Cabinet builders hang rails, plates and brackets on hollow, punched frame profiles. The fitter can reach only the outside of a profile, so a spanner cannot go behind it. They need a slide-in cage nut: a captive M6 thread that is put in by hand, stays without its screw, and bonds the fastened part to the painted frame. It is for dry indoor use and is not a protective earth.

The frame is fixed. One face, 1.5 mm thick, has rectangular holes at 25 mm pitch. Each is 12.5 mm along the profile and 11 mm across it (10.5 mm in older frames), and starts 4.1 mm from the inside of the neighbouring face. That face, also 1.5 mm thick, has only M6 clearance holes, centred 9.2 mm from the inside of the punched face. The nut goes in through the rectangular hole and presents its thread behind the round one. Paint is up to 0.04 mm thick.

| Need | Target or limit |
|---|---|
| Volume | 2,000,000 a year |
| Factory cost | €0.10 at most |
| Mass | 8 g at most |
| Thread | M6, ISO 965 class 6H; outlasts an 8.8 screw's proof load, 11.6 kN |
| Service pull | 2,000 N |
| Torque before the joint is clamped | 5 N m without turning |
| Push while a screw is started | 10 N without unseating |
| Fitting | by hand, 50 N at most, in both hole sizes |
| Room from the punched face | 25 mm inside, 6 mm outside |
| Screw | M6 x 12 through brackets from 1.5 mm thick |
| Bonding | metal contact through the paint |
| Removal | with a 4 x 0.8 mm screwdriver; can be fitted again |

# The design

**What the two holes ask for**

The thread has to travel through one face and work behind the other. Two loads are therefore separate. The screw pulls the thread against the neighbouring face with 2,000 N in service, and up to 11.6 kN if someone tightens to proof load. Before that, the nut only has to resist a 10 N push and 5 N m from a dry or painted screw. The strong part should sit directly between screw and frame, and the holding part need only be a spring.

**A block in a spring, not a thread in the strip**

The cheapest layout is one piece of strip with a drawn and tapped collar. In 0.6 mm strip a collar of twice the thickness is 1.2 mm long, barely one turn. The screw's own threads would shear at about π x 5 x 1.2 x 0.75 x 480 MPa = 6.8 kN, well under 11.6 kN. So I use two pieces: a hard spring clip and a soft steel block.

The block is 11.2 mm square and 4.4 mm thick. Behind the spigot and inside the exit chamfer, 4.4 - 0.5 - 0.2 = 3.7 mm of thread remains. At proof load the shear is 11,600 / (π x 6 x 3.7 x 0.875) = 190 MPa. I estimate stripping at 13 kN. A 6 mm block would be safer, but adds 1.6 x (11.2² - π x 3²) mm³, or 1.2 g, and takes the 7 g nut past the 8 g limit.

**Keeping the block without widening the clip**

Tabs folded up beside the block would make 11.2 + 2 x 0.6 = 12.4 mm, which leaves 0.1 mm in the 12.5 mm hole. Instead, a short spigot on the block passes through the clip and is upset there. The sides stay free and the clip can be 12 mm wide.

A round hole would hold torque by friction alone. The clip's hole has 24 teeth between 7.5 and 8.3 mm diameter, and the spigot swells between them. At 5 N m each tooth carries 5,000 / 3.95 / 24 = 53 N. With the teeth only half sunk I estimate 6 N m.

The spigot's end spreads to 8.5 mm in a dimple 0.5 mm deep. It is 0.4 mm thick, so it ends 0.1 mm below the clip's face and the screw clamps the base wall, not the rivet. A recess in the block clears the dimple. Round it the block bears on about 41 mm²: 49 MPa at 2,000 N, but 280 MPa at proof load.

**A loop that hooks one edge and pushes on the other**

The strip forms a loop: base wall under the block, nose, sloping leg, and an inner end turned back outside the frame. A groove behind the block takes the hole's near edge. It is 2 mm wide for the 1.5 mm wall and its paint. Its round floor centres the wall, which seats 3.5 + √(1² - 0.75²) = 4.16 mm deep. The frame needs 4.1 mm, so the base wall can lie flat. The thread axis then stands 9.15 mm from the inside of the punched face, against the 9.2 mm asked.

The leg presses its heel on the far edge, with an estimated 6.5 N in the 11 mm hole and 8.5 N in the 10.5 mm one. That force alone would let a clumsy screw tip the groove off its edge. A barb, 3.3 mm long at 25 degrees to the leg, therefore springs up behind the far side of the hole. It stands 3.3 x sin 25° = 1.4 mm out, and its slope is the lead-in.

The arm and inner end widen to 14.3 mm, so they cannot follow the rest through the hole. At 25 mm pitch that still leaves 10.7 mm between neighbours.

**How thin the spring must be**

From free to fully pressed, the leg closes 20 degrees. Nose and neck share the bending: the leg starts 5.6 mm wide and grows to 12 mm towards the heel. I estimate that the peak stress just reaches yield in the 11 mm hole with 0.6 mm strip. Stress rises with thickness for the same angle, so 0.7 mm would go 17% over. I keep 0.6 mm.

The leg has no hole behind the thread, which keeps it whole there but limits the screw. An M6 x 12 through 1.5 mm of bracket and 1.5 mm of frame reaches 9 mm past the clip's face, and clears the leg by a little under 0.3 mm in the older hole, reckoned with a square end. An M6 screw's end is chamfered to about 4.8 mm diameter, which adds 0.6 x tan 20° = 0.2 mm. A screw 0.35 mm over length therefore still clears, by about 0.15 mm.

**Points that cut the paint**

A toothed washer under each screw would be a third piece to buy and lose. Instead, two forked claws are cut from the nose bend. Their four points stand 0.4 mm out of the base wall, and the screw drives them through the paint. A 3.8 mm web and two 1.3 mm rails run unbroken beside them and carry the spring force round the nose.

The claws go round with the nose bend and are then swung out by 40 degrees. That leaves them bowed, 1.1 mm beyond the nose.

**Letting it out again**

The arm has a 3.4 x 8.4 mm window, and the inner end behind it a 2.6 x 5.5 mm slot. When the nut is latched they overlap by about 1.2 mm in height, enough for a 0.8 mm blade. Pressing the blade towards the groove closes the loop and frees the barb. The nut is then tilted off its edge and drawn out by the arm.

**Two million a year at ten cents**

The clip is C75S spring strip, punched soft from coil and wrapped on a multi-slide. Every bend lies across the grain, at 1 mm inside radius. The slits are 0.75 mm wide, so that their punches survive. The teeth are broached once the dimple is formed. The clip is then hardened to 49 HRC, tumbled gently to spare the points, zinc plated and baked against hydrogen embrittlement. Stainless spring strip would save the plating, but costs too much for this price.

The block is C10C, cold formed from wire with spigot and recess, then tapped, tumbled and zinc plated. Zinc on both pieces is the usual protection for dry indoor use. Milling the block from square bar would turn paid-for steel into chips and take far longer per piece. C10C also stays soft enough to flow between the hard teeth. Nothing is bought in except strip and wire.

**Putting the two together**

The block slides in through the open side of the loop, 2 mm off its seat, and then drops its spigot into the toothed hole. An anvil supports it from behind. The setting punch has a pilot that fills the bore, so the spigot's wall swells outward and not into the screw's path. Thread and loop height are gauged, and the nuts are packed.

**Check against the brief**

- Volume: served by coil, wire and one press stroke to join them.
- Cost: not costed. Quotes for strip, wire, forming, tapping, hardening, plating and joining must be held against the €0.10 before release. Two pieces, plain carbon steel, cold forming and no separate rivet serve it.
- Mass: met, 7 g.
- Thread: M6, tapped to 6H. Outlasting 11.6 kN is to be tested; both the 13 kN estimate and the 280 MPa under the block leave little margin.
- Service pull: met for the 2,000 N alone, with 49 MPa under the block and 2,000 / 61 = 33 MPa in the thread, which I expect to strip at 13,000 / 61 = 213 MPa. The screw's preload loads the same faces, so a tightening torque that leaves room for both has yet to be worked out.
- Torque of 5 N m: to be tested in a frame, since clip and hole must hold it too.
- Push of 10 N: to be tested. I expect unseating at about 12 N without friction, which is thin.
- Fitting: to be tested; about 24 N expected. In the 10.5 mm hole the spring may keep a set of some 0.06 mm.
- Room: met, at most 20.5 mm inside with the claws and 4.6 mm outside.
- Screw: met at nominal length, with the small clearance above; to be tested with screws at their upper length tolerance. The next longer size hits the leg.
- Bonding: to be tested. Fully pressed claws may keep a slight set.
- Removal and refitting: to be tested.

The tightest spot is the barb. In the older hole its end clears the wall by less than 0.2 mm as it swings up, and paint can take some of that. The tolerances of barb, groove and wall must be added up before the tools are made, and the barb shortened if they use up the rest. A longer barb would hold the nut squarer, but would catch on the wall before it latched.

design.py (build123d, millimetres) builds the pieces and their assembly, and ends with product, the parts list, where each made piece names the folder of its shop programs. Its other words: bodies: what moves as one, the first standing still; joins: how the copies of a body hold; flexible: thin and springy; order: each copy with the way it comes from, and how far; show: about six seconds of the product at work; stands: false if it is held, hung or bolted down; mounted: what a wall, door or bench holds; set: formed after fitting; part_of: the larger machine; limbs: a latch, tab or flap that bends as part of its piece; carries: the load of its use; yearly: how many are made in a year; spec: the ratings, loads, sizes and flows of such a product; tools: tool points with their payload.

FILE: design.py
"""Slide-in cage nut for the punched frame of a cabinet: a spring clip with a threaded block riveted into it."""
from math import cos, radians, sin

from build123d import *


# Clip: x runs from the nose to the arm, y from the base wall into the loop, z across the strip from its middle.
t = 0.6
bend_r = 1  # the soft strip needs 1.5 thicknesses
length = 25
width = 12  # enters the 12.5 side of the system hole
coil_w = 14.3  # arm and lever are too wide to enter
neck_w = 5.6
corner_r = 1
slit = 0.75  # a punch needs 1.2 thicknesses

arm_h, land_y = 15, 0.7
window_y, window_l, window_w, window_r = 9.2, 3.4, 8.4, 0.4
groove_x, groove_w = 18.9, 2 * bend_r  # takes the frame's 1.5 wall and its paint
groove_d = 4.5  # the floor is round and 0.3 deeper, so that the wall's edge still seats at 4.2
nose_h = 7.2  # to the knee, where the leg begins; it ends at the heel
leg_l, leg_angle = 22.4, 18.5  # unpierced: a screw may reach 9 past the base wall's face, so M6 x 12 through frame and bracket

leg_free = 8  # let go
leg_latched = 3  # pressing on the far edge of the 11 hole with 6.5 N (8.5 N in the older 10.5 hole)
leg_passing = -12  # while barb and groove pass the 10.5 hole untilted; it springs back to within 0.1 mm
lever_l, lever_angle = 7.9, -80  # the inner end, by which the leg is released

# Where the strip changes its width: (place along that wall, width)
shoulder_edge = [(2.2, coil_w), (3.2, width)]
nose_edge = [(4.1, width), (5.2, 8), (6.1, neck_w)]
leg_edge = [(5.5, neck_w), (11.1, width)]
lever_edge = [(1.7, width), (3.1, coil_w)]

barb_at, barb_w, barb_angle, barb_relief = 16.7, 4, 25, 1.7
barb_l = 3.3  # its end swings up clear behind the frame's wall, in the 10.5 hole too, and stands 0.3 to 0.8 above the hole's edge
barb_gap_end = 1.7  # the barb's opening runs through the heel, this far into the lever
eye_at, eye_l = 4.5, 2.6  # a slot in the lever for the screwdriver; latched, its lower edge is 1.2 under the window's top

# Middle web and both rails run unbroken round the nose, and the claws are lanced from between them
web_w, claw_w, slot_x = 3.8, 2.8, 2.7
# The bender can't spare the claws: they go round with the nose and are then swung out, bowed instead of straight
claw_y, claw_angle, claw_shank = 3.2, 40, 0.7
prong_l = 0.25  # four sharp points stand out 0.4; the screw presses them home with up to 250 N, and the nose springs back
fork_d, fork_angle = 1.6, -65

nut_x = 10
dimple_d, dimple_h, dimple_r = 8.6, 0.5, 0.3
teeth, teeth_tip_d, teeth_root_d = 24, 7.5, 8.3  # in the dimple's hole; sunk only half way into the spigot, they hold it with 6 Nm

# Block: thread M6 x 1, ISO 965 class 6H; it strips at about 13 kN, above an 8.8 screw's proof load of 11.6
thread, pitch = 6, 1
block_w, block_h, block_r = 11.2, 4.4, 0.2
seat_d = dimple_d + 0.2  # recess for the dimple
mouth_d = 6.9
exit_d = 6.4
flare_d, flare_h, flare_r = 8.5, 0.4, 0.3
spigot_clear = 2  # the block slides in from the side this far behind its seat


def polar(start, distance, angle):
    return start[0] + distance * cos(radians(angle)), start[1] + distance * sin(radians(angle))


def wall(start, angle):
    """The middle plane of a wall: x along it from start, y across the strip."""
    return Plane((*start, 0), x_dir=(*polar((0, 0), 1, angle), 0), z_dir=(*polar((0, 0), 1, angle - 90), 0))


mid_r = bend_r + t / 2
groove_mid, groove_y = groove_x + groove_w / 2, groove_d - bend_r
inner_x, outer_x, arm_x = groove_mid - mid_r, groove_mid + mid_r, length - t / 2
knee = (t / 2, nose_h)
heel = polar(knee, leg_l, leg_angle)
slit_at = barb_at - barb_relief + slit / 2
gap_w = barb_w + 2 * slit
claw_in, claw_out = web_w / 2, web_w / 2 + claw_w
serration = [polar((0, 0), (teeth_root_d, teeth_tip_d)[i % 2] / 2, 180 * i / teeth) for i in range(2 * teeth)]
floor_z = dimple_h - t  # the dimple's floor, from the block's bearing face
standing = (Align.CENTER, Align.CENTER, Align.MIN)


def make_clip():
    base, nose, arm = wall((0, t / 2), 0), wall((t / 2, 0), 90), wall((arm_x, 0), 90)
    leg, lever = wall(knee, leg_angle), wall(heel, lever_angle)
    lever_tip, barb_root = polar(heel, lever_l, lever_angle), polar(knee, barb_at, leg_angle)
    with BuildPart() as clip:
        # One half of the bent strip: arm, land, groove, base wall, nose, leg and lever
        with BuildSketch():
            with BuildLine():
                FilletPolyline((arm_x, arm_h), (arm_x, land_y + t / 2), (outer_x, land_y + t / 2), (outer_x, groove_y), radius=mid_r)
                CenterArc((groove_mid, groove_y), mid_r, 0, 180)
                FilletPolyline((inner_x, groove_y), (inner_x, t / 2), (t / 2, t / 2), knee, heel, lever_tip, radius=mid_r)
            trace(line_width=t)
        extrude(amount=coil_w / 2)
        for end in ((arm_x, arm_h), lever_tip):
            fillet(clip.edges().sort_by_distance((*end, coil_w / 2))[0], corner_r)

        # Its edge, trimmed wall by wall
        for plane, reach, edge in [
            (wall((outer_x, 0), 90), mid_r, [*shoulder_edge, (groove_d + t, width)]),
            (base, groove_d + t, [(0, width), (groove_mid, width)]),
            (nose, mid_r, [*nose_edge, (nose_h + t, neck_w)]),
            (leg, mid_r, [(0, neck_w), *leg_edge, (leg_l, width)]),
            (lever, mid_r, [(0, width), *lever_edge]),
        ]:
            with BuildSketch(plane):
                Polygon(*[(u, w / 2) for u, w in edge], (edge[-1][0], coil_w), (edge[0][0], coil_w), align=None)
            extrude(amount=reach, both=True, mode=Mode.SUBTRACT)

        # The claw's opening in the nose bend, with a round-ended slit at each side of its root
        with BuildSketch(base) as opening:
            with Locations((0, claw_in)):
                Rectangle(slot_x, claw_w, align=Align.MIN)
            fillet(opening.vertices().group_by(Axis.X)[-1], t / 2)
        extrude(amount=claw_y - t / 2, both=True, mode=Mode.SUBTRACT)
        with BuildSketch(nose):
            with Locations((claw_y, claw_in + slit / 2), (claw_y, claw_out - slit / 2)):
                Circle(slit / 2)
        extrude(amount=t, both=True, mode=Mode.SUBTRACT)

        # The forked claw stands out of the nose and reaches past the base wall, to cut through the frame's paint
        with BuildSketch(Plane.XY.offset(claw_in + claw_w / 2)):
            with BuildLine():
                root = JernArc((t / 2, claw_y), (0, -1), mid_r, -claw_angle)
                shank = PolarLine(root @ 1, claw_shank, -90 - claw_angle)
            trace(line_width=t)
        extrude(amount=claw_w / 2 - slit, both=True)
        with BuildSketch(Plane.XY.offset(claw_in)):
            with BuildLine():
                bow = JernArc(shank @ 1, shank % 1, mid_r, 90)
                prong = PolarLine(bow @ 1, prong_l, -claw_angle)
            trace(line_width=t)
        extrude(amount=claw_w)
        point = polar(tuple(prong @ 1), t / 2, -90 - claw_angle)
        with BuildSketch(wall(point, fork_angle)):
            Polygon((0, claw_in), (0, claw_out), (-fork_d, claw_in + claw_w / 2), align=None)
        extrude(amount=bend_r, both=True, mode=Mode.SUBTRACT)
        mirror(about=Plane.XY)

        # The barb, with a round-ended slit at each side
        with BuildSketch(leg):
            with Locations((slit_at, 0)):
                Rectangle(leg_l - slit_at, gap_w, align=(Align.MIN, Align.CENTER))
                with GridLocations(0, barb_w + slit, 1, 2):
                    Circle(slit / 2)
        extrude(amount=mid_r, both=True, mode=Mode.SUBTRACT)
        with BuildSketch(lever):
            Rectangle(barb_gap_end, gap_w, align=(Align.MIN, Align.CENTER))
        extrude(amount=mid_r, both=True, mode=Mode.SUBTRACT)
        with BuildSketch():
            with BuildLine():
                FilletPolyline(polar(knee, slit_at, leg_angle), barb_root, polar(barb_root, barb_l, leg_angle + barb_angle), radius=mid_r)
            trace(line_width=t)
        extrude(amount=barb_w / 2, both=True)

        # A screwdriver goes straight through the arm's window into the lever's eye, and presses the barb free
        for plane, at, size in ((arm, window_y, (window_l, window_w)), (lever, eye_at, (eye_l, gap_w))):
            with BuildSketch(plane):
                with Locations((at, 0)):
                    RectangleRounded(*size, window_r)
            extrude(amount=t, both=True, mode=Mode.SUBTRACT)

        # The dimple that sinks the block's flare, and its toothed hole
        for y, mode in ((t, Mode.ADD), (0, Mode.SUBTRACT)):
            with Locations(Location((nut_x, y, 0), (-90, 0, 0))):
                Cone(dimple_d / 2 + dimple_h, dimple_d / 2, dimple_h, align=standing, mode=mode)
        fillet(clip.edges().filter_by(GeomType.CIRCLE).filter_by(lambda edge: edge.radius > dimple_d / 2 + dimple_r), dimple_r)
        with BuildSketch(base):
            with Locations((nut_x, 0)):
                Polygon(*serration, align=None)
        extrude(amount=mid_r, both=True, mode=Mode.SUBTRACT)
    return clip.part


def make_block():
    """The nut's square body, standing on its bearing face."""
    with BuildPart() as block:
        Box(block_w, block_w, block_h, align=standing)
        fillet(block.edges(), block_r)
        Cone(seat_d / 2 + dimple_h, seat_d / 2, dimple_h, align=standing, mode=Mode.SUBTRACT)
        with Locations((0, 0, block_h)):
            CounterSinkHole(thread / 2, exit_d / 2, counter_sink_angle=90)
    return block.part


def make_nut():
    with BuildPart() as nut:
        add(make_block())
        # The spigot, upset between the clip's teeth
        with BuildSketch(Plane.XY.offset(floor_z)):
            Polygon(*serration, align=None)
        extrude(amount=t)
        # Its end, flared over the dimple's floor and sunk below the base wall
        with BuildSketch(Plane.XY.offset(floor_z)):
            Circle(flare_d / 2)
        extrude(amount=-flare_h)
        fillet(nut.faces().sort_by(Axis.Z)[0].edges(), flare_r)
        with Locations(Location((0, 0, floor_z - flare_h), (180, 0, 0))):
            CounterSinkHole(thread / 2, mouth_d / 2, counter_sink_angle=90)
    return nut.part


spring_y = nose_edge[1][0]
product = {
    "name": "Slide-in cage nut M6",
    "yearly": 2000000,
    "part_of": "cabinet frame",
    "pieces": {
        "Clip": {"folder": "clip", "material": "spring steel C75S", "finish": "zinc steel", "flexible": True},
        "Nut": {"folder": "nut", "material": "cold-heading steel C10C", "finish": "zinc steel", "set": True},
    },
    "bodies": {"nut": ["Clip-1", "Nut-1"]},
    "joins": [["Nut-1", "Clip-1", "stake"]],
    # The spring bends all along web, knee and neck, not at one line
    # A degree past this range the lever meets the land, which keeps the spring from being overbent
    "limbs": [{"name": "leg", "of": "Clip-1", "box": [[-t, spring_y, -coil_w], [arm_x - t, arm_h + 2, coil_w]],
               "at": [t / 2, spring_y, 0], "axis": [0, 0, 1], "range": [leg_passing, leg_free]}],
    "order": [{"put": ["Clip-1"]}, {"put": ["Nut-1"], "path": [[0, spigot_clear, 0], [0, 0, coil_w]]}],
    "show": [{"move": {"leg": leg_free}, "seconds": 1},  # free
             {"move": {"leg": leg_passing}, "seconds": 2},  # pushed into the hole
             {"move": {"leg": leg_latched}, "seconds": 0.5},  # latched
             {"move": {"leg": leg_passing}, "seconds": 1.5},  # pressed shut to take it out
             {"move": {"leg": 0}, "seconds": 1}],
    "carries": [{"on": ["Nut-1"], "newtons": 2000, "way": [0, -1, 0]}],
    "stands": False,
    "mounted": ["Clip-1"],  # in the frame's hole, by groove, leg and barb
    "spec": {"size": [length, None, coil_w], "grams": 7, "mates": [["Nut-1", "M6"]],
             "swap": {"pull": [1, 0, 0], "grip": "Clip-1", "release": "leg", "tools": True}},  # it is tilted to lift the groove off the wall before it is pulled
}

if __name__ == "__main__":
    assembly = Compound(children=[
        Location((0, 0, coil_w / 2)) * make_clip(),  # Clip-1
        Location((nut_x, t, coil_w / 2), (-90, 0, 0)) * make_nut(),  # Nut-1
    ])
